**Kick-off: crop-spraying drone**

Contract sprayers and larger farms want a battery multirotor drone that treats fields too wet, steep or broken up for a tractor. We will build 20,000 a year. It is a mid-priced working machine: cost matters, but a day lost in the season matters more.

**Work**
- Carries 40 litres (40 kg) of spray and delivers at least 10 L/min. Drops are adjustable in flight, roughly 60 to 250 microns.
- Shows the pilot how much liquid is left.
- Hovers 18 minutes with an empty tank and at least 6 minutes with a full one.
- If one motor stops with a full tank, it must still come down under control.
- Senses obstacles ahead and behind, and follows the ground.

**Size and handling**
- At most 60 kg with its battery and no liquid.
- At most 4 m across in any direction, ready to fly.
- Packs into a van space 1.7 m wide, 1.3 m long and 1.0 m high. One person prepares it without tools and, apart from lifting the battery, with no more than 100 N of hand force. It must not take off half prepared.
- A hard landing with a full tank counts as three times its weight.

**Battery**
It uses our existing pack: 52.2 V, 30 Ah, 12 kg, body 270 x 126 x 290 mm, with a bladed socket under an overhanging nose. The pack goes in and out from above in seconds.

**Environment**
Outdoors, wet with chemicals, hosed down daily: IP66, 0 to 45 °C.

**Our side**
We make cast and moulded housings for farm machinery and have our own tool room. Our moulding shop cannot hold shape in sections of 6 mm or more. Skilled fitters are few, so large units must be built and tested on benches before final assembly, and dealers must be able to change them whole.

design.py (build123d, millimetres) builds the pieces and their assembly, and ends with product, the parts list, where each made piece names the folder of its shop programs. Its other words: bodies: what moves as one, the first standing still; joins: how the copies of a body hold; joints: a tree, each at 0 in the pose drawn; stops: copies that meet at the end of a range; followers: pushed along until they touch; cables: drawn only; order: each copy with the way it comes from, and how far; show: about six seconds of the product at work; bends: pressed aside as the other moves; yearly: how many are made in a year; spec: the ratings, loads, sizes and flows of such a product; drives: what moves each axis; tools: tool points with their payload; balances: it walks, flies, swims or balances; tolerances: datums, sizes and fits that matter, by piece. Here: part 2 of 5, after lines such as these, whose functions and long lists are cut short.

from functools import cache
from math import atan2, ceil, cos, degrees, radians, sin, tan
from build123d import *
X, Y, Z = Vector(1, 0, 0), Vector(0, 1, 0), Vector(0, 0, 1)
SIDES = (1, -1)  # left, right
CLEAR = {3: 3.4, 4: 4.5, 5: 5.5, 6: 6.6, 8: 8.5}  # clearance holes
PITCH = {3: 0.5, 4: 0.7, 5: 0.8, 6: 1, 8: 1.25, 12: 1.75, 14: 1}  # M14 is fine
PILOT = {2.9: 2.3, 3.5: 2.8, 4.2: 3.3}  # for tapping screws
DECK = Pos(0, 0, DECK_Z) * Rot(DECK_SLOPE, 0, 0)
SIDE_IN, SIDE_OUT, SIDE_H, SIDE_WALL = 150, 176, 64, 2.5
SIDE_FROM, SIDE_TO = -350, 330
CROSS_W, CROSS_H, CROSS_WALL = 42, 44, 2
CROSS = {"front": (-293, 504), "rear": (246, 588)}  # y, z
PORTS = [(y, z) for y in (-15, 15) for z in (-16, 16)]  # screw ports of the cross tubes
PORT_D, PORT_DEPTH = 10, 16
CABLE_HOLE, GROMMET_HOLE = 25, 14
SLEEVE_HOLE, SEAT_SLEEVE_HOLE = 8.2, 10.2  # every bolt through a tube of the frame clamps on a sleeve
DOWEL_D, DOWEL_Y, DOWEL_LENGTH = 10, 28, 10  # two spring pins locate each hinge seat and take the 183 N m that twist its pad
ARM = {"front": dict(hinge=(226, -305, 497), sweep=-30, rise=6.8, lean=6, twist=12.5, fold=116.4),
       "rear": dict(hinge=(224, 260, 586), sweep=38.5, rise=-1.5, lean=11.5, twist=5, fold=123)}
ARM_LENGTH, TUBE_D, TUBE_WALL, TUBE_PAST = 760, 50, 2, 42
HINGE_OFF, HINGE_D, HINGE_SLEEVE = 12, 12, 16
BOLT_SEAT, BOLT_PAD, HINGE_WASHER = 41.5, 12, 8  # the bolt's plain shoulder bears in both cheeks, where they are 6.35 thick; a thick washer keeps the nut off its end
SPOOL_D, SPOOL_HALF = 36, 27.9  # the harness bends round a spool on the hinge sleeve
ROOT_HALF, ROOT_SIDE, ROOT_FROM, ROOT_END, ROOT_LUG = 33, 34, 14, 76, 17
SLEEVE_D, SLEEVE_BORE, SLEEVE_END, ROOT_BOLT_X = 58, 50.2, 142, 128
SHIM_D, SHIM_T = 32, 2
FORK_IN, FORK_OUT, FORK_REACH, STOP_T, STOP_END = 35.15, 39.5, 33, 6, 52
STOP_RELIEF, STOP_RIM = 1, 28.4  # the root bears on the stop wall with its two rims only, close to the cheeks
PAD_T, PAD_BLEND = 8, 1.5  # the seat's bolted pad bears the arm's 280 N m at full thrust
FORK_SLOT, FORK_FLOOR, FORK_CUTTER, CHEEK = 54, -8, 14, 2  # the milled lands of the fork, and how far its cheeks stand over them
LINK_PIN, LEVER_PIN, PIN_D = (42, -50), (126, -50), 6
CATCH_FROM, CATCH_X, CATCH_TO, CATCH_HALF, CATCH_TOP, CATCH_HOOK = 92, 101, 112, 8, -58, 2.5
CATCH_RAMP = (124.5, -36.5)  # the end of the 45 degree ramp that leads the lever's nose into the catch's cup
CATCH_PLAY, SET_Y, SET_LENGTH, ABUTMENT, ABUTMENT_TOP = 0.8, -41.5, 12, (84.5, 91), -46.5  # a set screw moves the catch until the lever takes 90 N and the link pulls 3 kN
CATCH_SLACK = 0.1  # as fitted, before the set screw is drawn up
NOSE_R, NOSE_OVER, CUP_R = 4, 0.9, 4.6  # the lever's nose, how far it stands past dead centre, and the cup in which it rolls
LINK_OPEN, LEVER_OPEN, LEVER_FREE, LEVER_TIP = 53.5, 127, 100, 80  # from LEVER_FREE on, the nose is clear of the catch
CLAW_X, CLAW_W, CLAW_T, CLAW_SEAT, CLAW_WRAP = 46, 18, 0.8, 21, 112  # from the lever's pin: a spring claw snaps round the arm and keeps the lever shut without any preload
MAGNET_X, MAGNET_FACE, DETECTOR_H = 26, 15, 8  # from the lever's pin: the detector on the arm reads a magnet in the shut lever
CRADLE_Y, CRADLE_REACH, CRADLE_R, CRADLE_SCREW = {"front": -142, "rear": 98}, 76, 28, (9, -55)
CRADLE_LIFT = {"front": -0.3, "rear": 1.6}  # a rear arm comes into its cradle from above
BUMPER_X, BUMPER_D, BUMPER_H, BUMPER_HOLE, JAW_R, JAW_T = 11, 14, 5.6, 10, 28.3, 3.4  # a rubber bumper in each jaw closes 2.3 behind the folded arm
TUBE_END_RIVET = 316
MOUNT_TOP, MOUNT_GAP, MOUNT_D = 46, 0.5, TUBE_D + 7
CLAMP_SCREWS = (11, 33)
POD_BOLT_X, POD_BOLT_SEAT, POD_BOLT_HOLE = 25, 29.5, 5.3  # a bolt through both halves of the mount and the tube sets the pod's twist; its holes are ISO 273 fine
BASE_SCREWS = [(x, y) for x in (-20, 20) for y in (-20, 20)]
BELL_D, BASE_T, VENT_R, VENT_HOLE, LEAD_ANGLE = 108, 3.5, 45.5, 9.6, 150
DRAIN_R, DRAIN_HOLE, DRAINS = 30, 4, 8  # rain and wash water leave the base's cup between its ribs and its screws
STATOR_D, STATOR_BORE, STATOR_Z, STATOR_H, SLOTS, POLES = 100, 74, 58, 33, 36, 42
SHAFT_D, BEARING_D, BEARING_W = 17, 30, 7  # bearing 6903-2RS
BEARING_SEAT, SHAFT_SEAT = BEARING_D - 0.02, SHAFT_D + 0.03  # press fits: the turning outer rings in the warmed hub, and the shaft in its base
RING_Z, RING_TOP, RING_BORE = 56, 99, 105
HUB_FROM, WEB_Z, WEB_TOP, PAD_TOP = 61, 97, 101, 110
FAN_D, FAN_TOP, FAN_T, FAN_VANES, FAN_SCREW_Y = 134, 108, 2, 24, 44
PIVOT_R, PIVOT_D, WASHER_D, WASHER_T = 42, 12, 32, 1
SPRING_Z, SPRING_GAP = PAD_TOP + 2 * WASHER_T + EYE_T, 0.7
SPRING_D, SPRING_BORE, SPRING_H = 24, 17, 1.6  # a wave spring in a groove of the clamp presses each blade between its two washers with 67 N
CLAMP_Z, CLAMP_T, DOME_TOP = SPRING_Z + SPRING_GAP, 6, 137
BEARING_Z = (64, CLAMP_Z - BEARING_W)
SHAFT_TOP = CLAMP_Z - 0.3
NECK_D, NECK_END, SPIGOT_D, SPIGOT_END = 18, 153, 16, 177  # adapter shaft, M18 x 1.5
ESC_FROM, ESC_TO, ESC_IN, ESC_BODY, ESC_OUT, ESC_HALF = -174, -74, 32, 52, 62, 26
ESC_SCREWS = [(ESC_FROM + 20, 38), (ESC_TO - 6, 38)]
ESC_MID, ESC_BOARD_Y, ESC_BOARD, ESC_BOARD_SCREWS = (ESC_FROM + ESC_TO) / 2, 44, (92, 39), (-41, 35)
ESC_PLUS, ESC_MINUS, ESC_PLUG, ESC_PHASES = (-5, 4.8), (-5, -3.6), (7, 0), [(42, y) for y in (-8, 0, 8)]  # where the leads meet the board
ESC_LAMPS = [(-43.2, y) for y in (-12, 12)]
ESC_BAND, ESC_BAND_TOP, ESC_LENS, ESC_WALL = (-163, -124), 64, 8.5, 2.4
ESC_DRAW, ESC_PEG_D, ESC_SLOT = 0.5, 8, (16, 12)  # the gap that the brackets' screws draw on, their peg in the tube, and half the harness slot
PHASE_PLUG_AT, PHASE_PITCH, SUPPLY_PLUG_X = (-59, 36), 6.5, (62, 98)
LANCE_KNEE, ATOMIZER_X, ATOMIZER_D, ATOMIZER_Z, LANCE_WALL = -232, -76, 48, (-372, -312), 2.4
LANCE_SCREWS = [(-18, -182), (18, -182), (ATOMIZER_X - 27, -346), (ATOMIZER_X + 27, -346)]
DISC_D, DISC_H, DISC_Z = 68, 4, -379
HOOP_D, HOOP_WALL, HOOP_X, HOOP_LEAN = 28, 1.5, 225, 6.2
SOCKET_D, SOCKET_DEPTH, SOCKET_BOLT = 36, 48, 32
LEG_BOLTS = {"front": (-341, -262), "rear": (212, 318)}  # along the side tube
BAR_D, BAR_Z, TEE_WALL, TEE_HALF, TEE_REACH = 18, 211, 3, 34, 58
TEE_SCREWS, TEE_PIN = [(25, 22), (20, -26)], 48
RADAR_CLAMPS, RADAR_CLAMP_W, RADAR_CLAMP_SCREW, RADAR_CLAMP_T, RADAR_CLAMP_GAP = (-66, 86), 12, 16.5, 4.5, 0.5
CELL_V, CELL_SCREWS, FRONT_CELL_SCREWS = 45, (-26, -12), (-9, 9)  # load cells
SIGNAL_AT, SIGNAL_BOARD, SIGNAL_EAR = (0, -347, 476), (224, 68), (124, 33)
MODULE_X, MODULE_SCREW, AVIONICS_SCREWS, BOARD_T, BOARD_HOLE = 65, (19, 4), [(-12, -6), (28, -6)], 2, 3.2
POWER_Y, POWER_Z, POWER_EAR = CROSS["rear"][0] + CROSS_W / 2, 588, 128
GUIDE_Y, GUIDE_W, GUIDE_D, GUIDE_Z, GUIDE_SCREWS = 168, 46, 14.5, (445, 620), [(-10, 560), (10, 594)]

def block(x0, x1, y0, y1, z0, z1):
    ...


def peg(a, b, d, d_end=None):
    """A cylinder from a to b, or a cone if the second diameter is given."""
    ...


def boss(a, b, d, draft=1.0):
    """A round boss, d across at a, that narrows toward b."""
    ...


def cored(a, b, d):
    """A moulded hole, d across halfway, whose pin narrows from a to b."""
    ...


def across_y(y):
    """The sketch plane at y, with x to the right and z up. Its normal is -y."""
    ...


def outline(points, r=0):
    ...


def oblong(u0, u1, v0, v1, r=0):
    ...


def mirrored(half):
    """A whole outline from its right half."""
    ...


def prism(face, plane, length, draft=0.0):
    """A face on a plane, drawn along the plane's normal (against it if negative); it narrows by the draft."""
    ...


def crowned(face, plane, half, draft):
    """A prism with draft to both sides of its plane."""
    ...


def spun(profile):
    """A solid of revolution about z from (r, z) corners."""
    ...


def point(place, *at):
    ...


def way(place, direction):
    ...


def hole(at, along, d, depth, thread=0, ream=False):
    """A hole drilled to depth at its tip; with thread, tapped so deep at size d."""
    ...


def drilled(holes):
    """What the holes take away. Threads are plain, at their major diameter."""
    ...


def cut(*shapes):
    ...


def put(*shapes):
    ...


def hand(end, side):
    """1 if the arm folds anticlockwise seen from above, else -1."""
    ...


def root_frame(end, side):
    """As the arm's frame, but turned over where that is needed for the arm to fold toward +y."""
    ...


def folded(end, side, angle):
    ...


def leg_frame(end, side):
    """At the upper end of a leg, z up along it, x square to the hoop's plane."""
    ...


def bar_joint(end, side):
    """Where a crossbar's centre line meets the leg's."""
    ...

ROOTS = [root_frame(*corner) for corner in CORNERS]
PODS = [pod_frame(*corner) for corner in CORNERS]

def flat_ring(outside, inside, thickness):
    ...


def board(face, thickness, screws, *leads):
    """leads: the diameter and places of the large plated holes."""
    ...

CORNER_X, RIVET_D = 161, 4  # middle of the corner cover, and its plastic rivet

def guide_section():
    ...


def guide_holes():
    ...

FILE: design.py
def make_battery_guide():
    with BuildPart() as part:
        extrude(Plane.XY.offset(GUIDE_Z[0]) * guide_section(), amount=GUIDE_Z[1] - GUIDE_Z[0], dir=Z)
        cut(*drilled(guide_holes()))
    return part.part


def guide_frame(side):
    return Pos(side * SIDE_IN, GUIDE_Y, 0) * Rot(0, 0, 90 - side * 90)


# ======================================================================== frame

SIDE_MID = (SIDE_IN + SIDE_OUT) / 2


def seat_bolts(end):
    return [(CROSS[end][0] + y, CROSS[end][1] + z) for y, z in PORTS]


def seat_dowels(end, side):
    y, z = CROSS[end]
    return [Vector(side * SIDE_OUT, y + along * DOWEL_Y, z) for along in SIDES]


def cradle_frame(end, side):
    """At the middle of the cradle's jaws, x outward, its screws toward -z."""
    arm = folded(end, side, ARM[end]["fold"])
    z = arm.position.Z + (CRADLE_Y[end] - arm.position.Y) * way(arm, X).Z / way(arm, X).Y
    up = X.cross(way(arm, X)) * -1  # square to the folded arm; it points down for a front arm
    return Plane((side * (SIDE_OUT + CRADLE_REACH), CRADLE_Y[end], round(z) + CRADLE_LIFT[end]), x_dir=X * side, z_dir=up).location


def cradle_screws(end, side):
    return [point(cradle_frame(end, side), -CRADLE_REACH, y, z) for y, z in mirrored([CRADLE_SCREW])]


def side_tube_holes(side):
    """In the deck's frame."""
    flat, inward, width, top = DECK.inverse(), -X * side, SIDE_OUT - SIDE_IN, SIDE_H / 2
    return [*(hole(point(flat, side * SIDE_OUT, y, z), inward, d, depth) for end in ARM for y, z in seat_bolts(end) for d, depth in ((SEAT_SLEEVE_HOLE, 7), (CLEAR[6], width + 4))),
            *(hole(point(flat, side * SIDE_OUT, *CROSS[end]), inward, CABLE_HOLE, width + 9) for end in ARM),
            *(hole((side * SIDE_MID, v, -top), Z, d, depth) for end in ARM for v in LEG_BOLTS[end] for d, depth in ((SLEEVE_HOLE, 7), (CLEAR[5], SIDE_H + 4))),
            *(hole(point(flat, at), inward, PILOT[4.2], 5) for end in ARM for at in cradle_screws(end, side)),
            *(hole(point(flat * guide_frame(side), 0, y, z), -inward, PILOT[4.2], 5) for y, z in GUIDE_SCREWS),
            *(hole((side * SIDE_MID, CELL_V + v, top), -Z, PILOT[4.2], 5) for v in CELL_SCREWS),
            *(hole(point(flat, at), inward, DOWEL_D, 7) for end in ARM for at in seat_dowels(end, side)),
            hole((side * SIDE_OUT, TUBE_END_RIVET, 0), inward, RIVET_D, 5)]


def side_tube(side):
    with BuildPart() as part:
        with BuildSketch(across_y(SIDE_TO)):
            with Locations((side * SIDE_MID, 0)):
                RectangleRounded(SIDE_OUT - SIDE_IN, SIDE_H, 3)
                RectangleRounded(SIDE_OUT - SIDE_IN - 2 * SIDE_WALL, SIDE_H - 2 * SIDE_WALL, 3 - SIDE_WALL, mode=Mode.SUBTRACT)
        extrude(amount=SIDE_TO - SIDE_FROM)
        cut(*drilled(side_tube_holes(side)))
    return part.part


def make_left_side_tube():
    return side_tube(1)


def make_right_side_tube():
    return side_tube(-1)


def cross_section():
    """A box with a screw port in each corner."""
    w, h = CROSS_W / 2, CROSS_H / 2
    with BuildSketch() as sketch:
        RectangleRounded(CROSS_W, CROSS_H, 4)
        inner = [(PORTS[-1][0] - PORT_D / 2, h - CROSS_WALL), (PORTS[-1][0] - PORT_D / 2, PORTS[-1][1] - 2), (PORTS[-1][0] - 2, PORTS[-1][1] - PORT_D / 2),
                 (w - CROSS_WALL, PORTS[-1][1] - PORT_D / 2)]
        cut(outline(mirrored([*inner, *((u, -v) for u, v in inner[::-1])]), 1))
        with Locations(*PORTS):
            Circle((6 - PITCH[6]) / 2, mode=Mode.SUBTRACT)
    return sketch.sketch.face()


def cross_bolts(end):
    """Where the spacer sleeves go in, from the tank's side, and which way."""
    x, z, outward = (SIGNAL_EAR[0], SIGNAL_AT[2] + SIGNAL_EAR[1] - CROSS["front"][1], -1) if end == "front" else (POWER_EAR, 0, 1)
    return [((side * x, -outward * CROSS_W / 2, z), Y * outward) for side in SIDES]


def cross_tube_holes(end):
    ports = [hole((side * SIDE_IN, y, z), -X * side, 6, PORT_DEPTH + 9, thread=PORT_DEPTH + 5) for side in SIDES for y, z in PORTS]
    bolts = [hole(at, along, d, depth) for at, along in cross_bolts(end) for d, depth in ((SLEEVE_HOLE, CROSS_WALL + 4), (CLEAR[4], CROSS_W + 3))]
    return ports + bolts + [hole((x, 0, CROSS_H / 2), -Z, PILOT[4.2], 5) for x in FRONT_CELL_SCREWS if end == "front"]


def cross_tube(end):
    with BuildPart() as part:
        extrude(Plane.YZ * cross_section(), amount=SIDE_IN, both=True)
        cut(*drilled(cross_tube_holes(end)))
    return part.part


def make_front_cross_tube():
    return cross_tube("front")


def make_rear_cross_tube():
    return cross_tube("rear")


def cradle_jaws(grow):
    r = CRADLE_R + grow
    return peg((0, -30, 0), (0, 30, 0), 2 * r).fuse(prism(outline([(0, -r), (40, -r - 1.5), (40, r + 1.5), (0, r)]), across_y(30), 60))


def cradle_room():
    foot = Plane.YZ.offset(-CRADLE_REACH - 1)
    return prism(oblong(-10.2, 10.2, -31, 31, 2), foot, CRADLE_REACH - 11, 1).cut(cradle_jaws(2.3))


def cradle_blank():
    foot = Plane.YZ.offset(-CRADLE_REACH)
    with BuildPart() as part:
        put(prism(oblong(-12.5, 12.5, -33.2, 33.2, 4), foot, CRADLE_REACH + BUMPER_X + BUMPER_D / 2 + 1, 1), prism(oblong(-16, 16, CRADLE_SCREW[1] - 8, -20, 4), foot, 3))
        gusset = prism(outline([(-CRADLE_REACH + 1, -31.5), (-CRADLE_REACH + 1, CRADLE_SCREW[1] - 6), (-30, -31.5)]), across_y(3), 6)
        put(gusset & prism(oblong(-1.5, 1.5, -80, 0), foot, 50, 0.7))
        cut(cradle_jaws(0), cradle_room())
        put(prism(oblong(-11, 11, -1.1, 1.1), Plane.YZ.offset(-CRADLE_R - 1.5), -(CRADLE_REACH - CRADLE_R - 1.5), 0.6))
        for y, z in mirrored([CRADLE_SCREW]):
            cut(peg((-CRADLE_REACH - 1, y, z), (-CRADLE_REACH + 4, y, z), CLEAR[4]))
    return part.part


def cradle_holes():
    return [hole((BUMPER_X, 0, up * (JAW_R + JAW_T)), -Z * up, BUMPER_HOLE, JAW_T + 5) for up in SIDES]


def make_arm_cradle():
    """Takes the folded arm, which snaps in between two bumpers."""
    with BuildPart() as part:
        put(cradle_blank())
        cut(*drilled(cradle_holes()))
    return part.part


# ======================================================================== hinges and latches, in the root's frame

def seat_pad(end, side, lift=0):
    """The side tube's outer face, as the seat sees it."""
    back = root_frame(end, side).inverse()
    return Plane(point(back, side * (SIDE_OUT + lift), *CROSS[end]), z_dir=way(back, X * side))


STOP_Y = -ROOT_SIDE - STOP_T


def fork_wedge(half, y, slope):
    """All between two faces that each stand half from the middle at y and lean by the slope."""
    far = half + (60 - y) * tan(radians(slope))
    return prism(outline([(y, -half), (60, -far), (60, far), (y, half)]), Plane.YZ.offset(-150), 300)


def seat_casting(end, side):
    plan = outline([(-110, STOP_Y), (STOP_END, STOP_Y), (STOP_END, STOP_Y + 2.5), (STOP_END - 0.5, -24), (16, FORK_REACH), (-110, FORK_REACH)])
    pad = seat_pad(end, side, PAD_T)
    gap = fork_wedge(ROOT_HALF + 0.5, -ROOT_SIDE, 1).split(pad, Keep.TOP)
    rim = gap.faces().sort_by(Axis(pad.origin, pad.z_dir))[0].edges()
    gap = gap.fillet(PAD_BLEND, [rim.sort_by(Axis.Y)[0], rim.sort_by(Axis((0, 0, 0), Z * hand(end, side)))[0]])  # to the stop wall and the lower cheek
    x, y = LINK_PIN
    ear = outline([(x - 24, STOP_Y), (x - 6, y - 9.5), (x + 9, y - 9.5), (STOP_END, STOP_Y)])
    with BuildPart() as part:
        put(prism(plan, Plane.XY.offset(-50), 100) & fork_wedge(FORK_OUT + CHEEK, STOP_Y, -1))
        split(bisect_by=seat_pad(end, side), keep=Keep.TOP)
        cut(gap)
        for up in SIDES:
            put(prism(oblong(0, 60, up * (ROOT_HALF + 0.4), up * (FORK_OUT + 1.2)), across_y(STOP_Y), 25, 1) & prism(ear, Plane.XY.offset(-50), 100))
            put(prism(oblong(-BOLT_PAD, BOLT_PAD, up * (FORK_IN + 2), up * (BOLT_SEAT + 1)), across_y(STOP_Y), STOP_Y - HINGE_OFF - BOLT_PAD - 1, 0.6))
    return part.part


def fork_lands():
    """The milled lands for the shims, the bolt's head and its nut, as outlines across y."""
    w, r = FORK_SLOT / 2, FORK_CUTTER / 2
    return [oblong(-w, w, -FORK_IN, FORK_IN, r), *(oblong(-w, w, up * BOLT_SEAT, up * (BOLT_SEAT + 3 * r), r) for up in SIDES)]


def seat_holes(end, side):
    back, pad = root_frame(end, side).inverse(), seat_pad(end, side)
    return [hole((0, HINGE_OFF, BOLT_SEAT), -Z, HINGE_D, 2 * BOLT_SEAT + 6, ream=True),
            *(hole((*LINK_PIN, up * (FORK_OUT + 1.2)), -Z * up, PIN_D + 0.1, 12, ream=True) for up in SIDES),
            *(hole(point(back, at), pad.z_dir, DOWEL_D, PAD_T + 3.5) for at in seat_dowels(end, side)),
            hole(pad.origin, pad.z_dir, CABLE_HOLE, PAD_T + 8),
            *(hole(point(back, side * SIDE_OUT, y, z), pad.z_dir, CLEAR[6], PAD_T + 3) for y, z in seat_bolts(end))]


def hinge_seat(end, side):
    with BuildPart() as part:
        put(seat_casting(end, side))
        cut(*(prism(land, across_y(FORK_FLOOR), -60) for land in fork_lands()), *drilled(seat_holes(end, side)))
    return part.part


def make_front_right_hinge_seat():
    return hinge_seat("front", -1)


def make_front_left_hinge_seat():
    return hinge_seat("front", 1)


def make_rear_left_hinge_seat():
    return hinge_seat("rear", 1)


def make_rear_right_hinge_seat():
    return hinge_seat("rear", -1)


ROOT_WEB, CATCH_SEAT = 4, -33


def root_room():
    """What the slide at the hinge end forms: the hollow box and the gap between the lugs."""
    return [prism(oblong(-25.5, 25.5, -28, 28, 4), Plane.YZ.offset(ROOT_FROM), ROOT_END - ROOT_WEB - ROOT_FROM, 1.3),
            prism(oblong(-60, 60, -28, 28), Plane.YZ.offset(ROOT_FROM), -90, -1.3)]


def root_core():
    """What the slide at the tube's end forms."""
    return peg((ROOT_END, 0, 0), (SLEEVE_END + 50, 0, 0), SLEEVE_BORE - 3.4, SLEEVE_BORE + 1).fuse(peg((ROOT_END - ROOT_WEB, 0, 0), (ROOT_END, 0, 0), 39.6, 40))


@cache
def root_casting():
    plan = outline([(ROOT_END + 1, 0), (ROOT_END, ROOT_SIDE), (ROOT_FROM - 2, ROOT_SIDE), (-10, 28), (-ROOT_LUG + 1, 19), (-ROOT_LUG, 0), (ROOT_FROM - 2, -ROOT_SIDE),
                    (ROOT_END, -ROOT_SIDE)])
    crown = outline(mirrored([(ROOT_SIDE + 1, -ROOT_HALF - 0.3), (ROOT_SIDE + 1, ROOT_HALF + 0.3)])[:2] + [(0, ROOT_HALF + 1.1), (-ROOT_SIDE - 1, ROOT_HALF + 0.3),
        (-ROOT_SIDE - 1, -ROOT_HALF - 0.3), (0, -ROOT_HALF - 1.1)])
    with BuildPart() as part:
        put(prism(plan, Plane.XY.offset(-40), 80) & prism(crown, Plane.YZ.offset(-30), 120), peg((ROOT_END - 1, 0, 0), (SLEEVE_END, 0, 0), SLEEVE_D))
        base, back = across_y(-24), ABUTMENT[0] + 1
        put(prism(oblong(ABUTMENT[1] - 1, CATCH_TO + 2, -CATCH_HALF, CATCH_HALF, 1), across_y(CATCH_SEAT), -9, -2), prism(oblong(*ABUTMENT, -7.9, 7.9), base, -24 - ABUTMENT_TOP, 1))
        gusset = prism(outline([(ROOT_END - 3, -28), (back, -24), (back, ABUTMENT_TOP + 0.5), (ROOT_END - 3, -ROOT_SIDE)]), Plane.XY.offset(-10), 20)
        put(*(gusset & prism(oblong(60, 90, up * 4, up * 7.6), base, 24, 1) for up in SIDES))
        cut(*root_room(), root_core())
        for side in SIDES:
            for x in (ROOT_FROM + 3, ROOT_FROM + 32):
                for z in (-19.5, 0, 19.5):
                    cut(prism(oblong(x, x + 26, z - 8.2, z + 8.2, 2), across_y(side * ROOT_SIDE), side * 5.5, 4))
        cut(prism(oblong(0, STOP_END + 3, -STOP_RIM, STOP_RIM, 2), across_y(-ROOT_SIDE), -STOP_RELIEF, 10))
    return part.part


def root_holes():
    return [hole((0, HINGE_OFF, ROOT_HALF), -Z, HINGE_SLEEVE, 2 * ROOT_HALF + 8, ream=True), hole((ROOT_BOLT_X, 0, SLEEVE_D / 2), -Z, CLEAR[5], SLEEVE_D + 4),
            hole((CATCH_X, CATCH_SEAT, 0), Y, 5, 16, thread=10), hole((ABUTMENT[1], SET_Y, 0), -X, 5, 12.5, thread=9)]


def make_arm_root():
    with BuildPart() as part:
        put(root_casting())
        cut(*(block(-40, 90, -50, 50, up * ROOT_HALF, up * 50) for up in SIDES), peg((ROOT_END, 0, 0), (SLEEVE_END + 1, 0, 0), SLEEVE_BORE))
        cut(peg((SLEEVE_END - 0.8, 0, 0), (SLEEVE_END, 0, 0), SLEEVE_BORE, SLEEVE_BORE + 1.6), *drilled(root_holes()))
    return part.part


def bush(outside, inside, length, edge=0.3):
    with BuildPart() as part:
        put(spun([(inside / 2, 0), (outside / 2 - edge, 0), (outside / 2, edge), (outside / 2, length - edge), (outside / 2 - edge, length), (inside / 2, length)]))
    return part.part


BUSHES = {"hinge": (HINGE_SLEEVE - 0.05, HINGE_D + 0.1, 2 * FORK_IN), "blade": (PIVOT_D, 8.2, CLAMP_Z - PAD_TOP),
          "inner": (21, SHAFT_D + 0.25, BEARING_Z[1] - BEARING_Z[0] - BEARING_W), "outer": (BEARING_D - 0.1, 26, BEARING_Z[1] - BEARING_Z[0] - BEARING_W)}  # outside, inside, length


def make_hinge_sleeve():
    return bush(*BUSHES["hinge"])


def make_hinge_shim():
    return flat_ring(SHIM_D, HINGE_SLEEVE + 0.2, SHIM_T)


def make_cable_spool():
    """Turns freely on the hinge sleeve; a web joins its hub and its rim."""
    bore, rim, lean = HINGE_SLEEVE / 2 + 0.2, SPOOL_D / 2, 0.3
    half = [(bore, 0), (bore + lean, SPOOL_HALF), (bore + lean + 1.4, SPOOL_HALF), (bore + 2 * lean + 1.4, 1), (rim - 2 * lean - 1.4, 1), (rim - lean - 1.4, SPOOL_HALF - 1),
            (rim - lean, SPOOL_HALF - 1), (rim, 0)]
    with BuildPart() as part:
        put(spun([*half, *((r, -z) for r, z in half[-2:0:-1])]))
    return part.part


LINK_LENGTH = LEVER_PIN[0] - LINK_PIN[0]
PRONG_IN, PRONG_OUT = 9, 16


def link_eye(x, d, z0, z1):
    """Its two faces have draft, and a flat takes the gate."""
    inset = (z1 - z0) / 80
    return peg((x, 0, -50), (x, 0, 50), d) & prism(outline([(0, z0), (8, z0 + inset), (8, z1 - inset), (0, z1), (-8, z1 - inset), (-8, z0 + inset)]),
                                                   Plane.YZ.offset(x - d), 1.5 * d - 0.3)


def link_casting():
    """x from the seat's pin to the lever's; two eyes, a tapering web and two prongs that straddle the catch."""
    with BuildPart() as part:
        put(crowned(outline([(2, 29), (2, -29), (47, -15), (47, 15)]), Plane.XZ, 2.5, 2))
        for up in SIDES:
            put(link_eye(0, 14, up * (ROOT_HALF - 6.6), up * ROOT_HALF))
            with BuildSketch(Plane.XY.offset(up * (ROOT_HALF - 3.3))):
                with Locations((-4.5, 0)):
                    SlotOverall(14.5, 6)  # heel: the stop when open
            extrude(amount=2.8, both=True)
            inner, outer = up * (PRONG_IN + 0.3), up * (PRONG_OUT - 0.3)
            put(crowned(outline([(3, up * (ROOT_HALF - 0.4)), (3, up * (ROOT_HALF - 6.2)), (48, inner), (LINK_LENGTH, inner), (LINK_LENGTH, outer), (52, outer)]), Plane.XZ, 5.5, 1.5))
            put(link_eye(LINK_LENGTH, 13, up * PRONG_IN, up * PRONG_OUT))
    return part.part


def link_holes():
    return [hole((0, 0, ROOT_HALF), -Z, PIN_D + 0.1, 2 * ROOT_HALF + 4, ream=True), hole((LINK_LENGTH, 0, PRONG_OUT), -Z, PIN_D + 0.1, 2 * PRONG_OUT + 4, ream=True)]


def make_latch_link():
    with BuildPart() as part:
        put(link_casting())
        cut(*drilled(link_holes()))
    return part.part


def lever_casting():
    """About its pin: the nose presses on the catch, the foot lies on the root, two posts carry the magnet and the claw, the handle curls away for the fingers."""
    nose, half = (CATCH_TO + NOSE_R - LEVER_PIN[0], -NOSE_OVER), PRONG_IN - 0.4
    foot = -SLEEVE_D / 2 - LEVER_PIN[1]
    with BuildSketch() as handle:
        with BuildLine():
            ThreePointArc((8.5, -3), (48, 1), (LEVER_TIP, -7.5))
            Line((LEVER_TIP, -7.5), (LEVER_TIP, -3.5))
            ThreePointArc((LEVER_TIP, -3.5), (49, 5.5), (8.5, 3))
            Line((8.5, 3), (8.5, -3))
        make_face()
    with BuildPart() as part:
        put(crowned(handle.sketch.face(), Plane.XY, 14, 1.5), crowned(oblong(nose[0], 10, -3.4, 2.6), Plane.XY, half, 1.5), crowned(oblong(10, 14.5, 0, foot), Plane.XY, 6, 1.5))
        put(*(crowned(oblong(x - w, x + w, 2, top), Plane.XY, w, 1.5) for x, w, top in ((MAGNET_X, 4.7, MAGNET_FACE), (CLAW_X, 4, CLAW_SEAT))))
        for at, r in (((0, 0), 6.5), (nose, NOSE_R)):
            put(Pos(*at) * spun([(0, -half), (r - 0.2, -half), (r, 0), (r - 0.2, half), (0, half)]))
        cut(*(peg((0, 0, 0), (0, 0, up * half), 4.6, 5.2) for up in SIDES))
    return part.part


def lever_holes():
    return [hole((0, 0, PRONG_IN - 0.4), -Z, PIN_D + 0.1, 2 * PRONG_IN + 4, ream=True), hole((MAGNET_X, MAGNET_FACE, 0), -Y, 6.1, 4.9),
            hole((CLAW_X, CLAW_SEAT, 0), -Y, 4, 12, thread=9)]


def make_latch_lever():
    with BuildPart() as part:
        put(lever_casting())
        cut(*drilled(lever_holes()))
    return part.part


CATCH_FLOOR = -42


def catch_slot():
    """For the catch's screw and its head."""
    with BuildPart() as slot:
        for d, y in ((CLEAR[5], CATCH_SEAT), (9.4, CATCH_FLOOR)):
            with BuildSketch(across_y(y)):
                with Locations((CATCH_X, 0)):
                    SlotCenterToCenter(2 * CATCH_PLAY, d)
            extrude(amount=60)
    return slot.solid()


def make_latch_catch():
    """A ramp leads the lever's nose into a cup, where it turns without skidding; the cup's hook keeps the shut lever from lifting."""
    r = CUP_R
    x, y = CATCH_TO - CATCH_SLACK + r, LEVER_PIN[1] - NOSE_OVER
    lip = (x - r * sin(radians(45)), y + r * cos(radians(45)))
    with BuildPart() as part:
        with BuildSketch():
            put(outline([(CATCH_FROM, CATCH_SEAT), (CATCH_RAMP[0], CATCH_SEAT), CATCH_RAMP, lip, (CATCH_TO + CATCH_HOOK, y), (CATCH_TO + CATCH_HOOK, CATCH_TOP),
                         (CATCH_TO - 5, CATCH_TOP), (CATCH_FROM, SET_Y - 4)]))
            with Locations((x, y)):
                Circle(r, mode=Mode.SUBTRACT)
            cut(outline([(CATCH_TO - 3, CATCH_SEAT - 2.5), (CATCH_RAMP[0] - 2.5, CATCH_SEAT - 2.5), (CATCH_TO - 3, CATCH_SEAT - 15.5)], 1.8))  # coring
        extrude(amount=CATCH_HALF - 1, both=True)
        cut(catch_slot())
    return part.part


# ======================================================================== landing gear

FLANGE_T = 6


def flange_plane(end, side, drop=0):
    """The side tube's underside, as the leg fixing sees it."""
    back = leg_frame(end, side).inverse() * DECK
    return Plane(point(back, side * SIDE_MID, LEG_BOLTS[end][0], -SIDE_H / 2 - drop), z_dir=way(back, Z))


def fixing_step(end, side):
    """What is cut away above the socket, outboard, to clear the hinge seat."""
    edge = SIDE_OUT - 0.8 - abs(leg_frame(end, side).position.X)
    return prism(outline([(side * edge, 3), (side * 80, 3), (side * 80, 90), (side * (edge - 2.5), 90)]), across_y(150), 300)


def fixing_pocket():
    return peg((0, 0, 3), (0, 0, 90), 25, 28.5)


def fixing_span(end, side):
    ys = [point(leg_frame(end, side).inverse() * DECK, side * SIDE_MID, v, -SIDE_H / 2).Y for v in LEG_BOLTS[end]]
    return round(min(ys) - 10), round(max(ys) + 10)


def fixing_casting(end, side):
    top, inboard = flange_plane(end, side), -side * round(abs(leg_frame(end, side).position.X) - SIDE_IN - 3)
    with BuildPart() as part:
        put(peg((0, 0, -SOCKET_DEPTH), (0, 0, 70), SOCKET_D, SOCKET_D + 4.2))
        put(prism(oblong(inboard, side * 20, *fixing_span(end, side), 5), Plane.XY.offset(-30), 130, -1).split(flange_plane(end, side, FLANGE_T), Keep.TOP))
        gusset = prism(outline([(0, -SOCKET_DEPTH - 25), (inboard, 12), (inboard, 70), (0, 70)]), across_y(5), 10)
        put(gusset & prism(oblong(inboard * 2, 0, -1.4, 1.4), Plane.XY.offset(-SOCKET_DEPTH + 1), 120, -1))
        split(bisect_by=top, keep=Keep.BOTTOM)
        cut(fixing_step(end, side), fixing_pocket(), peg((0, 0, -SOCKET_DEPTH), (0, 0, 0), HOOP_D - 0.4, HOOP_D - 2.6))
    return part.part

def fixing_holes(end, side):
    back = leg_frame(end, side).inverse() * DECK
    return [*(hole(point(back, side * SIDE_MID, v, -SIDE_H / 2), way(back, -Z), CLEAR[5], FLANGE_T + 3) for v in LEG_BOLTS[end]),
            hole((0, -SOCKET_AT_BOLT, -SOCKET_BOLT), Y, CLEAR[5], SOCKET_D + 5)]


SOCKET_AT_BOLT, SOCKET_BORE = SOCKET_D / 2 + 0.3, HOOP_D + 0.2


def leg_fixing(end, side):
    with BuildPart() as part:
        put(fixing_casting(end, side))
        cut(peg((0, 0, -SOCKET_DEPTH), (0, 0, 0), SOCKET_BORE), peg((0, 0, -SOCKET_DEPTH), (0, 0, 0.8 - SOCKET_DEPTH), SOCKET_BORE + 1.6, SOCKET_BORE),
            *drilled(fixing_holes(end, side)))
    return part.part


def make_front_right_leg_fixing():
    return leg_fixing("front", -1)


def make_front_left_leg_fixing():
    return leg_fixing("front", 1)


def make_rear_left_leg_fixing():
    return leg_fixing("rear", 1)


def make_rear_right_leg_fixing():
    return leg_fixing("rear", -1)


def tee_frame(end, side):
    """x inward along the crossbar; the leg lies in the xy plane."""
    return Plane(bar_joint(end, side), x_dir=-X * side, z_dir=(-X * side).cross(way(leg_frame(end, side), Z))).location


TEE_LEG = way(tee_frame("front", 1).inverse() * leg_frame("front", 1), Z)
TEE_FLANGE, TEE_BOSS, TEE_GAP, TEE_BOLTS = 4.3, 17.3, 0.3, (0, TEE_PIN)  # one bolt through the leg, one through the crossbar


def tee_half(up):
    with BuildPart() as part:
        put(peg(TEE_LEG * -TEE_HALF, TEE_LEG * TEE_HALF, HOOP_D + 2 * TEE_WALL), peg((0, 0, 0), (TEE_REACH, 0, 0), BAR_D + 2 * TEE_WALL))
        put(prism(outline([(4, 30), (29, 30), (TEE_REACH - 4, 4), (TEE_REACH - 4, -4), (24, -34), (0, -33)], 3), Plane.XY, up * TEE_FLANGE, 1))
        put(*(boss((x, 0, 0), (x, 0, up * TEE_BOSS), 10) for x in TEE_BOLTS))
        cut(peg(TEE_LEG * -60, TEE_LEG * 60, HOOP_D), peg((0, 0, 0), (80, 0, 0), BAR_D), block(-80, 80, -80, 80, up * TEE_GAP, -up * 40))
        for x, y in [*TEE_SCREWS, *((x, 0) for x in TEE_BOLTS)]:
            cut(cored((x, y, up * 18), (x, y, 0), CLEAR[4] + 0.1))
    return part.part


def make_tee_clamp_head_half():
    return tee_half(1)


def make_tee_clamp_nut_half():
    return tee_half(-1)


BAR_X = bar_joint("front", 1).X
BAR_HALF = round(BAR_X - HOOP_D / 2 - 2)


def bar_frame(end):
    return tee_frame(end, -1) * Pos(BAR_X, 0, 0)


def crossbar_holes():
    return [hole((side * (BAR_X - TEE_PIN), 0, BAR_D / 2), -Z, CLEAR[4], BAR_D + 3) for side in SIDES]


def make_crossbar():
    with BuildPart() as part:
        with BuildSketch(Plane.YZ):
            Circle(BAR_D / 2)
            Circle(BAR_D / 2 - HOOP_WALL, mode=Mode.SUBTRACT)
        extrude(amount=BAR_HALF, both=True)
        cut(*drilled(crossbar_holes()))
    return part.part


def make_radar_clamp():
    """The cap that draws the rear radar's saddle onto the crossbar; x along the bar."""
    w, reach = RADAR_CLAMP_W / 2, RADAR_CLAMP_SCREW + 5
    with BuildPart() as part:
        put(peg((-w + 0.4, 0, 0), (w - 0.4, 0, 0), BAR_D + 2 * TEE_WALL), prism(oblong(-w, w, -reach, reach, 3), Plane.XY, RADAR_CLAMP_T, 1))
        cut(peg((-20, 0, 0), (20, 0, 0), BAR_D), block(-30, 30, -30, 30, RADAR_CLAMP_GAP, -30))
        cut(*(cored((0, side * RADAR_CLAMP_SCREW, RADAR_CLAMP_T + 1), (0, side * RADAR_CLAMP_SCREW, 0), CLEAR[4]) for side in SIDES))
    return part.part


# ======================================================================== motor mount and motors, z along the rotor axis

def mount_underside():
    """All below the mount's waisted underside, and the tube."""
    vee = outline([(-22, MOUNT_GAP), (22, MOUNT_GAP), (62, 64), (120, 64), (120, -80), (-120, -80), (-120, 64), (-62, 64)])
    return prism(vee, across_y(120), 240).fuse(peg((-120, 0, 0), (120, 0, 0), TUBE_D))


def mount_pockets():
    """They core the four posts out from below."""
    return [peg((x, y, 0), (x, y, MOUNT_TOP - 13), 7.6, 6) for x, y in BASE_SCREWS]


def mount_casting():
    x, y = CLAMP_SCREWS
    with BuildPart() as part:
        put(peg((-34, 0, 0), (34, 0, 0), MOUNT_D), prism(oblong(-x - 9, x + 9, -y - 8, y + 8, 4), Plane.XY, 7, 2))
        with PolarLocations(0, 4, 45):
            put(prism(oblong(15, 48, -2.4, 2.4), Plane.XY, MOUNT_TOP, 1.2))
        for bx, by in BASE_SCREWS:
            put(boss((bx, by, 0), (bx, by, MOUNT_TOP), 12, 1.2))
        for side in SIDES:
            put(prism(oblong(-2.2, 2.2, side * 15, side * (y + 7)), Plane.XY, MOUNT_TOP, 1.2))
        put(prism(oblong(-33, -15, -2.2, 2.2), Plane.XY, MOUNT_TOP, 1.2), boss((POD_BOLT_X, 0, 20), (POD_BOLT_X, 0, POD_BOLT_SEAT), 12, 2))
        cut(mount_underside(), peg((0, 0, 20), (0, 0, 30), GROMMET_HOLE - 0.5, GROMMET_HOLE + 0.2))  # the hose and the leads pass the middle
        cut(*mount_pockets(), *(peg((x, y, MOUNT_TOP - 13), (x, y, MOUNT_TOP), 3, 3.7) for x, y in BASE_SCREWS))
    return part.part


def mount_holes():
    x, y = CLAMP_SCREWS
    return [*(hole((bx, by, MOUNT_TOP), -Z, 5, 19, thread=15) for bx, by in BASE_SCREWS), hole((POD_BOLT_X, 0, POD_BOLT_SEAT), -Z, POD_BOLT_HOLE, 8),
            *(hole((side * x, y, 7), -Z, CLEAR[5], 10) for side in SIDES), *(hole((side * x, -y, 7), -Z, 5, 13, thread=8.5) for side in SIDES)]


def make_motor_mount():
    """Half of the split mount; the other half is the same piece, turned over."""
    with BuildPart() as part:
        put(mount_casting())
        cut(*drilled(mount_holes()))
    return part.part


BASE_TOP, CARRIER_TOP = MOUNT_TOP + BASE_T, STATOR_Z + STATOR_H


def motor_base_casting():
    r, seat = BELL_D / 2, STATOR_BORE / 2
    with BuildPart() as part:
        put(spun([(7.7, MOUNT_TOP + 1.5), (9.2, MOUNT_TOP), (r, MOUNT_TOP), (r - 0.2, 53), (r - 2.4, 53), (r - 2.7, BASE_TOP), (seat + 2.5, BASE_TOP),
                  (seat + 2.2, STATOR_Z), (seat + 1, STATOR_Z),
                  (seat + 0.35, CARRIER_TOP), (34.5, CARRIER_TOP), (33.5, BASE_TOP), (13.4, BASE_TOP), (13, 60), (10.7, 60), (10.5, BEARING_Z[0]), (8.1, BEARING_Z[0])]))
        with PolarLocations(0, 4):
            put(prism(oblong(12, 35, -1.6, 1.6), Plane.XY.offset(BASE_TOP - 1), 9, 2))
        with PolarLocations(VENT_R, 12):
            cut(peg((0, 0, MOUNT_TOP - 1), (0, 0, BASE_TOP + 0.1), VENT_HOLE, VENT_HOLE + 0.4))  # cooling air and leads
        with PolarLocations(DRAIN_R, DRAINS, 180 / DRAINS):
            cut(peg((0, 0, MOUNT_TOP), (0, 0, BASE_TOP), DRAIN_HOLE, DRAIN_HOLE + 0.6))
        with Locations(*BASE_SCREWS):
            cut(peg((0, 0, MOUNT_TOP), (0, 0, BASE_TOP), CLEAR[5], CLEAR[5] + 0.3))
    return part.part


def make_motor_base():
    with BuildPart() as part:
        put(motor_base_casting())
        seat = STATOR_BORE / 2 - 0.02  # bonded
        cut(spun([(seat, STATOR_Z), (45, STATOR_Z), (45, CARRIER_TOP), (seat - 0.5, CARRIER_TOP), (seat, CARRIER_TOP - 0.5)]), peg((0, 0, 40), (0, 0, 70), SHAFT_D))
    return part.part


SHAFT_PROFILE = [(11, MOUNT_TOP - 2), (11, MOUNT_TOP), (SHAFT_SEAT / 2, MOUNT_TOP), (SHAFT_SEAT / 2, BEARING_Z[0] - 1), (SHAFT_D / 2, BEARING_Z[0] - 0.5),
                 (SHAFT_D / 2, SHAFT_TOP - 0.6), (SHAFT_D / 2 - 0.6, SHAFT_TOP)]
SHAFT_BORE, SHAFT_TAP, SHAFT_THREAD, SHAFT_DRILLED = 12, 14, 18, 22  # M14 x 1


def make_motor_shaft():
    """Fixed and hollow: the bell turns round it."""
    tap, core = SHAFT_TAP / 2, (SHAFT_TAP - PITCH[SHAFT_TAP]) / 2
    with BuildPart() as part:
        put(spun([(SHAFT_BORE / 2, MOUNT_TOP - 2), *SHAFT_PROFILE, (tap, SHAFT_TOP), (tap, SHAFT_TOP - SHAFT_THREAD), (core, SHAFT_TOP - SHAFT_THREAD),
                  (core, SHAFT_TOP - SHAFT_DRILLED), (SHAFT_BORE / 2, SHAFT_TOP - SHAFT_DRILLED - 0.3)]))
    return part.part


HUB_TOP, SPIGOT_Z = CLAMP_Z - 0.2, 94


def rotor_hub_casting():
    r, ring = BELL_D / 2, RING_BORE / 2
    with BuildPart() as part:
        put(spun([(13.3, HUB_FROM), (17.6, HUB_FROM), (18.5, WEB_Z), (ring - 2.8, WEB_Z), (ring - 2.6, SPIGOT_Z), (ring + 0.3, SPIGOT_Z), (ring + 0.45, RING_TOP),
                  (r, RING_TOP), (r, WEB_TOP),
                  (19, WEB_TOP), (18.5, HUB_TOP), (14.7, HUB_TOP), (13.7, BEARING_Z[0]), (13.4, BEARING_Z[0])]))
        with Locations((-PIVOT_R, 0), (PIVOT_R, 0)):
            put(boss((0, 0, WEB_TOP - 1), (0, 0, PAD_TOP), 18, 2))
            cut(peg((0, 0, WEB_Z), (0, 0, PAD_TOP), 5.6, 6.3))
        with PolarLocations(34, 4, 45):
            cut(peg((0, 0, WEB_Z), (0, 0, WEB_TOP), 21.6, 22))  # cooling air; with the fan disc off, a driver reaches the base's screws, and the motor comes off whole
    return part.part


def rotor_hub_holes():
    return [*(hole((side * PIVOT_R, 0, PAD_TOP), -Z, 8, 21, thread=16) for side in SIDES), *(hole((0, side * FAN_SCREW_Y, WEB_TOP), -Z, 3, 8.5, thread=5.5) for side in SIDES)]


def make_rotor_hub():
    with BuildPart() as part:
        put(rotor_hub_casting())
        r, ring = BEARING_SEAT / 2, RING_BORE / 2 - 0.02  # the magnet ring is bonded
        cut(spun([(0, BEARING_Z[0]), (r, BEARING_Z[0]), (r, HUB_TOP - 0.5), (r + 0.5, HUB_TOP), (0, HUB_TOP)]))
        cut(spun([(ring, RING_TOP), (60, RING_TOP), (60, SPIGOT_Z), (ring - 0.5, SPIGOT_Z), (ring, SPIGOT_Z + 0.5)]), *drilled(rotor_hub_holes()))
    return part.part


def make_inner_spacer():
    return bush(*BUSHES["inner"])


def make_outer_spacer():
    return bush(*BUSHES["outer"])


def make_blade_sleeve():
    return bush(*BUSHES["blade"])


def make_blade_washer():
    return flat_ring(WASHER_D, PIVOT_D + 0.2, WASHER_T)


def make_fan_disc():
    under = FAN_TOP - FAN_T
    with BuildPart() as part:
        with BuildSketch(Plane.XY.offset(under)):
            Circle(FAN_D / 2)
            Circle(19.5, mode=Mode.SUBTRACT)
            with Locations((-PIVOT_R, 0), (PIVOT_R, 0)):
                Circle(11, mode=Mode.SUBTRACT)
        extrude(amount=FAN_T)
        with PolarLocations(0, FAN_VANES):
            put(prism(oblong(BELL_D / 2 + 0.6, FAN_D / 2 - 0.5, -0.7, 0.7), Plane.XY.offset(under), RING_TOP - under, 1))
        with Locations((0, -FAN_SCREW_Y), (0, FAN_SCREW_Y)):
            put(boss((0, 0, under), (0, 0, WEB_TOP), 7.4))
            cut(peg((0, 0, WEB_TOP), (0, 0, FAN_TOP), CLEAR[3]))
    return part.part


def spring_groove():
    inner, outer = SPRING_BORE / 2 - 0.3, SPRING_D / 2 + 0.4
    return spun([(inner - 0.2, CLAMP_Z - 1), (outer + 0.2, CLAMP_Z - 1), (outer, SPRING_Z + SPRING_H), (inner, SPRING_Z + SPRING_H)])


def blade_clamp(closed):
    """Bridges the two blade pivots, and keeps the upper bearing in the hub."""
    top = CLAMP_Z + CLAMP_T
    with BuildPart() as part:
        put(prism(outline([(PIVOT_R, 12), (0, 16), (-PIVOT_R, 12), (-PIVOT_R, -12), (0, -16), (PIVOT_R, -12)]), Plane.XY.offset(CLAMP_Z), CLAMP_T - 0.8, 3))
        put(boss((0, 0, CLAMP_Z), (0, 0, top), 48, 3))
        with Locations((-PIVOT_R, 0), (PIVOT_R, 0)):
            put(boss((0, 0, CLAMP_Z), (0, 0, top), WASHER_D, 3))
            cut(peg((0, 0, CLAMP_Z), (0, 0, top), CLEAR[8] + 0.5, CLEAR[8]), spring_groove())
        if closed:
            put(spun([(0, top), (18, top), (17, DOME_TOP - 2), (15, DOME_TOP), (0, DOME_TOP)]))
        cut(peg((0, 0, CLAMP_Z), (0, 0, DOME_TOP - 3), 26.6, 25.4))
    return part.part


def make_upper_blade_clamp():
    return blade_clamp(True)


def make_lower_blade_clamp():
    return blade_clamp(False)


ADAPTER_BORE, ADAPTER_FROM, ADAPTER_THREAD, ADAPTER_FLATS, GROOVE_D, GROOVE_Z = 9.6, CLAMP_Z - 16, 137, 19, 13, (159, 163)
ADAPTER_RELIEF, KNURL_Z = 12.7, (165, 175)


def adapter_profile():
    neck, spigot, tap, relief = NECK_D / 2, SPIGOT_D / 2, SHAFT_TAP / 2, ADAPTER_RELIEF / 2
    return [(tap - 0.7, ADAPTER_FROM), (tap, ADAPTER_FROM + 0.7), (tap, CLAMP_Z - 3), (relief, CLAMP_Z - 3), (relief, CLAMP_Z), (10.6, CLAMP_Z), (10.6, ADAPTER_THREAD - 3),
            (neck - 1.1, ADAPTER_THREAD - 3), (neck - 1.1, ADAPTER_THREAD), (neck, ADAPTER_THREAD), (neck, NECK_END - 1), (spigot, NECK_END),
            (spigot, GROOVE_Z[0]), (GROOVE_D / 2, GROOVE_Z[0]), (GROOVE_D / 2, GROOVE_Z[1]), (spigot, GROOVE_Z[1]), (spigot, SPIGOT_END - 0.6), (spigot - 0.6, SPIGOT_END)]


def make_adapter_shaft():
    """Screws into a lower motor's shaft, with thread lock and 20 N m, clamps its bearings, and carries the antenna, or the lance on its knurl."""
    with BuildPart() as part:
        put(spun([(ADAPTER_BORE / 2, ADAPTER_FROM), *adapter_profile(), (ADAPTER_BORE / 2, SPIGOT_END)]))
        add(hexagon(ADAPTER_FLATS, ADAPTER_FROM, SPIGOT_END), mode=Mode.INTERSECT)  # stands out of the blade clamp, so that a spanner can hold it
    return part.part


# ======================================================================== speed controllers, in the pod's frame

ESC_FLOOR, ESC_SIDE = ESC_BODY - 2.5, ESC_HALF - 3
BRACKET_TOP, ESC_PEG_X = ESC_HALF + ESC_DRAW + 2.5, ESC_TO - 14


def esc_room():
    rim = across_y(ESC_IN)
    return [prism(oblong(ESC_FROM + ESC_WALL, ESC_TO - ESC_WALL, ESC_WALL - ESC_SIDE, ESC_SIDE - ESC_WALL, 2), rim, ESC_IN - ESC_FLOOR, 1.5),
            prism(oblong(ESC_BAND[0] + 2.4, ESC_BAND[1] - 2.4, -19.5, 19.5, 2), across_y(ESC_FLOOR - 1), ESC_FLOOR - ESC_BAND_TOP + 1.7, 2)]


def esc_notch():
    """The motor's leads leave here."""
    return prism(oblong(ESC_TO - 5, ESC_TO + 3, -9.5, 9.5), across_y(ESC_IN), -10, 3)


def esc_screw_posts():
    return [ESC_MID + x for x in ESC_BOARD_SCREWS]


def esc_casting():
    rim = across_y(ESC_IN)
    with BuildPart() as part:
        put(prism(oblong(ESC_FROM, ESC_TO, -ESC_SIDE, ESC_SIDE, 3), rim, ESC_IN - ESC_BODY, 1.2))
        put(prism(oblong(*ESC_BAND, 2 - ESC_HALF, ESC_HALF - 2, 3), rim, ESC_IN - ESC_BAND_TOP, 1.2))  # houses the capacitors, with 2.8 over their vents
        for x in (ESC_BAND[1] + 5 + 6 * k for k in range(8)):
            put(prism(oblong(x - 1.3, x + 1.3, 0.4 - ESC_HALF, ESC_HALF - 0.4), rim, ESC_IN - ESC_OUT, 1.1))
        for x, y in ESC_SCREWS:
            put(prism(oblong(x - 4.6, x + 4.6, -ESC_HALF, ESC_HALF), rim, ESC_IN - y - 4.5, 0.55))
        cut(*esc_room(), esc_notch())
        put(*(boss((x, ESC_FLOOR + 0.5, 0), (x, ESC_BOARD_Y + BOARD_T, 0), 7, 3) for x in esc_screw_posts()))
        put(boss((esc_screw_posts()[1], ESC_FLOOR, 0), (esc_screw_posts()[1], ESC_OUT, 0), 6.4, 2))
        cut(*(peg((ESC_MID + x, ESC_FLOOR, z), (ESC_MID + x, ESC_BODY, z), 5) for x, z in ESC_LAMPS))
    return part.part


def esc_holes():
    return [*(hole((x, y, up * ESC_HALF), -Z * up, 3, 10, thread=7) for x, y in ESC_SCREWS for up in SIDES),
            *(hole((x, ESC_BOARD_Y + BOARD_T, 0), Y, 3, 10.5, thread=7.5) for x in esc_screw_posts())]


def make_esc_case():
    with BuildPart() as part:
        put(esc_casting())
        cut(*drilled(esc_holes()))
    return part.part


ESC_BOARD_AT = Plane((ESC_MID, ESC_BOARD_Y, 0), x_dir=X, z_dir=Y).location


def make_esc_board():
    w, h = (size / 2 for size in ESC_BOARD)
    return board(oblong(-w, w, -h, h, 2), BOARD_T, [(x, 0) for x in ESC_BOARD_SCREWS], (4.4, (ESC_PLUS, ESC_MINUS)), (3.75, ESC_PHASES))


def make_esc_lid():
    with BuildPart() as part:
        put(prism(oblong(ESC_FROM, ESC_TO, -ESC_SIDE, ESC_SIDE, 3), across_y(ESC_IN), 2))
        for x in esc_screw_posts():
            put(boss((x, ESC_IN - 0.5, 0), (x, ESC_BOARD_Y, 0), 7.2))
            cut(cored((x, ESC_BOARD_Y, 0), (x, ESC_IN - 2, 0), CLEAR[3]))
        cut(prism(oblong(ESC_MID - 12, ESC_MID + 12, -7, 7, 6), across_y(ESC_IN + 1), 4))  # for the harness
    return part.part


def esc_lens_body(inset):
    x = ESC_FROM + 1.2
    return prism(oblong(x + inset, x + ESC_LENS + 1 - inset, inset - 22, 22 - inset, 3 - inset), across_y(ESC_BODY), ESC_BODY - ESC_OUT + inset, 2)


def make_esc_lens():
    with BuildPart() as part:
        put(esc_lens_body(0))
        cut(esc_lens_body(1.5))
    return part.part


def make_esc_bracket():
    """Half of the clamp that holds both speed controllers on the tube. It seats on one case and stands off the other, so that its screws draw the saddles tight; its peg keys it."""
    under = ESC_HALF + ESC_DRAW
    with BuildPart() as part:
        plan = [(ESC_TO, 44), (ESC_FROM + 13, 44), (ESC_FROM, 29), (ESC_FROM, -29), (ESC_FROM + 13, -44), (ESC_TO, -44)]
        put(prism(outline(plan, 3), Plane.XY.offset(under), BRACKET_TOP - under), *(boss((x, y, under), (x, y, ESC_HALF), 8) for x, y in ESC_SCREWS))
        for x in (ESC_FROM + 1.5, ESC_MID - 26, ESC_MID + 20, ESC_TO - 1.5):
            put(prism(oblong(x - 1.1, x + 1.1, -28, 28), Plane.XY.offset(under), 3 - under, 0.7))
        cut(peg((ESC_FROM - 1, 0, 0), (ESC_TO + 1, 0, 0), TUBE_D))
        put(boss((ESC_PEG_X, 0, under), (ESC_PEG_X, 0, TUBE_D / 2 - TUBE_WALL - 0.5), ESC_PEG_D))
        cut(cored((ESC_PEG_X, 0, 20), (ESC_PEG_X, 0, under), ESC_PEG_D - 3.6))
        for side in SIDES:
            for x, y in ESC_SCREWS:
                cut(peg((x, side * y, ESC_HALF - 1), (x, side * y, BRACKET_TOP + 1), CLEAR[3]))
            for k in range(3):
                cut(prism(oblong(ESC_TO - 9 - 8 * k, ESC_TO - 5 - 8 * k, side * 14, side * 29, 1.5), Plane.XY.offset(under), 3))  # louvres
    return part.part


# ======================================================================== lances, in the pod's frame

ATOMIZER_MOTOR = (40, -369.6, -326)  # diameter, from, to
LANCE_GATE = (LANCE_SCREWS[1][0] + 4.6, LANCE_SCREWS[1][1])


def lance_body(inset):
    r, (low, high) = ATOMIZER_D / 2 - inset, ATOMIZER_Z
    knee, head = Vector(0, 0, LANCE_KNEE), Vector(ATOMIZER_X + 4, 0, high - 2)
    with BuildPart() as body:
        put(spun([(0, -NECK_END - inset), (15 - inset, -NECK_END - inset), (15 - inset, LANCE_KNEE + 22), (12.5 - inset, LANCE_KNEE + 12), (12.5 - inset, LANCE_KNEE), (0, LANCE_KNEE)]))
        put(Pos(knee) * Solid.make_sphere(13.5 - inset), peg(knee, head, 24 - 2 * inset))
        put(Pos(ATOMIZER_X, 0, 0) * spun([(0, low + inset - 1.2), (r, low + inset + 0.25), (r, high - inset / 2), (r - 9, high + 12 - inset), (0, high + 13.5 - inset)]))
    return body.solid()


def lance_half(side):
    d, low, high = ATOMIZER_MOTOR
    ribs = [(0, GROOVE_D, -GROOVE_Z[1] + 0.1, -GROOVE_Z[0] - 0.1, 28), *((0, SPIGOT_D - 0.08, -z, 2.4 - z, 28) for z in (KNURL_Z[0] + 3, KNURL_Z[1])),  # these two bite on the knurl
            (ATOMIZER_X, d, -362, -359.6, 46), (ATOMIZER_X, d, -336, -333.6, 46), (ATOMIZER_X, 28, high - 0.1, high + 2.4, 46)]
    with BuildPart() as part:
        put(lance_body(0))
        for x, z in LANCE_SCREWS:
            put(boss((x, 0, z), (x, side * (4 if side > 0 else 11), z), 8))
        put(prism(oblong(LANCE_GATE[0] - 3, LANCE_GATE[0], LANCE_GATE[1] - 2.2, LANCE_GATE[1] + 2.2), across_y(0), -side * 3.5, 1))  # a flat for the gate
        cut(lance_body(LANCE_WALL))
        for x, bore, z0, z1, outside in ribs:
            put(Pos(x, 0, 0) * spun([(bore / 2, z0 + 0.3), (outside / 2, z0 - 0.1), (outside / 2, z1 + 0.1), (bore / 2, z1 - 0.3)]))
        cut(peg((0, 0, -NECK_END + 1), (0, 0, -NECK_END - 4), SPIGOT_D), peg((ATOMIZER_X, 0, low + 1), (ATOMIZER_X, 0, low - 5), 18), block(-200, 200, 0, -side * 60, -500, 0))
        for x, z in LANCE_SCREWS:
            cut(cored((x, side * 12, z), (x, 0, z), 3.1 if side > 0 else PILOT[2.9]))
    return part.part


def make_lance_screw_half():
    return lance_half(1)


def make_lance_boss_half():
    return lance_half(-1)


DISC_SHAFT, DISC_FLAT = 6, 2.4


def make_atomizer_disc():
    """Two are stacked; the vanes fling the liquid off the rim."""
    with BuildPart() as part:
        Cylinder(DISC_D / 2, 1.6, align=(Align.CENTER, Align.CENTER, Align.MIN))
        put(boss((0, 0, 1), (0, 0, DISC_H), 11))
        with PolarLocations(0, 18):
            put(prism(oblong(16, DISC_D / 2 - 0.5, -0.5, 0.5), Plane.XY.offset(1.6), 1.8, 1))
        with PolarLocations(10, 4, 45):
            Cylinder(2, 10, mode=Mode.SUBTRACT)
        cut(peg((0, 0, -1), (0, 0, DISC_H + 1), DISC_SHAFT + 0.05).cut(block(DISC_FLAT + 0.02, 9, -9, 9, -9, 9)))
    return part.part


# ======================================================================== bought units, drawn by their outsides

def arm_tube(a):
    """In the root's frame; its far end is cut at the twist of its own pod. The slots lead the harness to the speed controllers, and the hose to the lower motor."""
    pod, (u, v) = ROOTS[a].inverse() * PODS[a], ESC_SLOT
    lead = LEVER_PIN[0] + MAGNET_X
    with BuildPart() as part:
        put(peg((ROOT_END, 0, 0), (ARM_LENGTH + TUBE_PAST, 0, 0), TUBE_D))
        cut(peg((0, 0, 0), (ARM_LENGTH + 50, 0, 0), TUBE_D - 2 * TUBE_WALL), peg((ROOT_BOLT_X, 0, -30), (ROOT_BOLT_X, 0, 30), CLEAR[5]), peg((lead, 0, 0), (lead, -30, 0), 4))
        cut(pod * prism(oblong(ESC_MID - u, ESC_MID + u, -v, v, 10), across_y(30), 60), pod * prism(oblong(-22, 8, -12, 12, 10), Plane.XY.offset(-30), 60))
        cut(*(pod * peg((x, 0, -30), (x, 0, 30), d) for x, d in ((POD_BOLT_X, POD_BOLT_HOLE), (ESC_PEG_X, ESC_PEG_D + 0.1))))
    return part.part


def make_front_right_arm_tube():
    return arm_tube(0)


def make_front_left_arm_tube():
    return arm_tube(1)


def make_rear_left_arm_tube():
    return arm_tube(2)


def make_rear_right_arm_tube():
    return arm_tube(3)


def make_slot_grommet():
    """Lines the harness slot in the carbon tube."""
    def slot(grow):
        u, v = (half + grow for half in ESC_SLOT)
        return prism(oblong(ESC_MID - u, ESC_MID + u, -v, v, 10 + grow), across_y(10), -20)

    def barrel(r):
        return peg((ESC_FROM, 0, 0), (ESC_TO, 0, 0), 2 * r)

    with BuildPart() as part:
        put(slot(1.5) & barrel(TUBE_D / 2 + 1.2))
        cut(barrel(TUBE_D / 2))
        put(slot(0.1) & barrel(TUBE_D / 2 + 0.6))
        cut(slot(-1.2), barrel(TUBE_D / 2 - TUBE_WALL - 1))
    return part.part


def make_supply_plug():
    """Mated; it slides with its core as the arm folds."""
    with BuildPart() as part:
        put(bush(8.6, 5, SUPPLY_PLUG_X[1] - SUPPLY_PLUG_X[0], 1))
    return part.part


def make_phase_plug():
    """Mated; it lies in the pod cover."""
    x, y = PHASE_PLUG_AT
    with BuildPart() as part:
        put(prism(oblong(y - 4.5, y + 4.5, -10.5, 10.5, 3), Plane.YZ.offset(x - 13), 26))
        cut(*(peg((x - 14, y, k * PHASE_PITCH), (x + 14, y, k * PHASE_PITCH), 3.4) for k in (-1, 0, 1)))
    return part.part


TOOTH_W, COIL_W, COIL_END, YOKE_R, SHOE_R, AIR_GAP = 3.6, 7.4, 3.5, 40, 48.6, 0.6


def make_stator_core():
    with BuildPart() as part:
        with BuildSketch(Plane.XY.offset(STATOR_Z)):
            Circle(YOKE_R)
            with PolarLocations(0, SLOTS):
                put(outline(mirrored([(TOOTH_W / 2, YOKE_R - 1), (TOOTH_W / 2, SHOE_R), (3.3, SHOE_R), (3.3, STATOR_D / 2 + 1)])))
            Circle(STATOR_D / 2, mode=Mode.INTERSECT)
            Circle(STATOR_BORE / 2, mode=Mode.SUBTRACT)
        extrude(amount=STATOR_H)
        cut(peg((0, 0, STATOR_Z), (0, 0, STATOR_Z + 0.6), STATOR_BORE + 1.2, STATOR_BORE))
    return part.part


def make_stator_winding():
    w, top = COIL_W / 2, STATOR_Z + STATOR_H
    coil = oblong(-w, w, STATOR_Z - COIL_END, top + COIL_END, 2.5).cut(oblong(-TOOTH_W / 2, TOOTH_W / 2, STATOR_Z, top)).face()
    with BuildPart() as part:
        with PolarLocations(0, SLOTS):
            put(prism(coil, across_y(SHOE_R - 0.3), SHOE_R - YOKE_R - 0.6))
    return part.part


def make_magnet_ring():
    with BuildPart() as part:
        put(spun([(RING_BORE / 2, RING_Z), (BELL_D / 2, RING_Z), (BELL_D / 2, RING_TOP), (RING_BORE / 2 + 0.4, RING_TOP), (RING_BORE / 2, RING_TOP - 0.4)]))
        with PolarLocations(0, POLES):
            put(prism(oblong(STATOR_D / 2 + AIR_GAP, RING_BORE / 2 + 0.5, -3.1, 3.1), Plane.XY.offset(STATOR_Z), STATOR_H))
    return part.part


def make_bearing_inner_ring():
    return flat_ring(21.2, SHAFT_D, BEARING_W)


def make_bearing_outer_ring():
    """With its balls and its two rubber seals."""
    return bush(BEARING_D, 21.6, BEARING_W)


ANTENNA_END, NUT_FROM = 257, ADAPTER_THREAD + 2
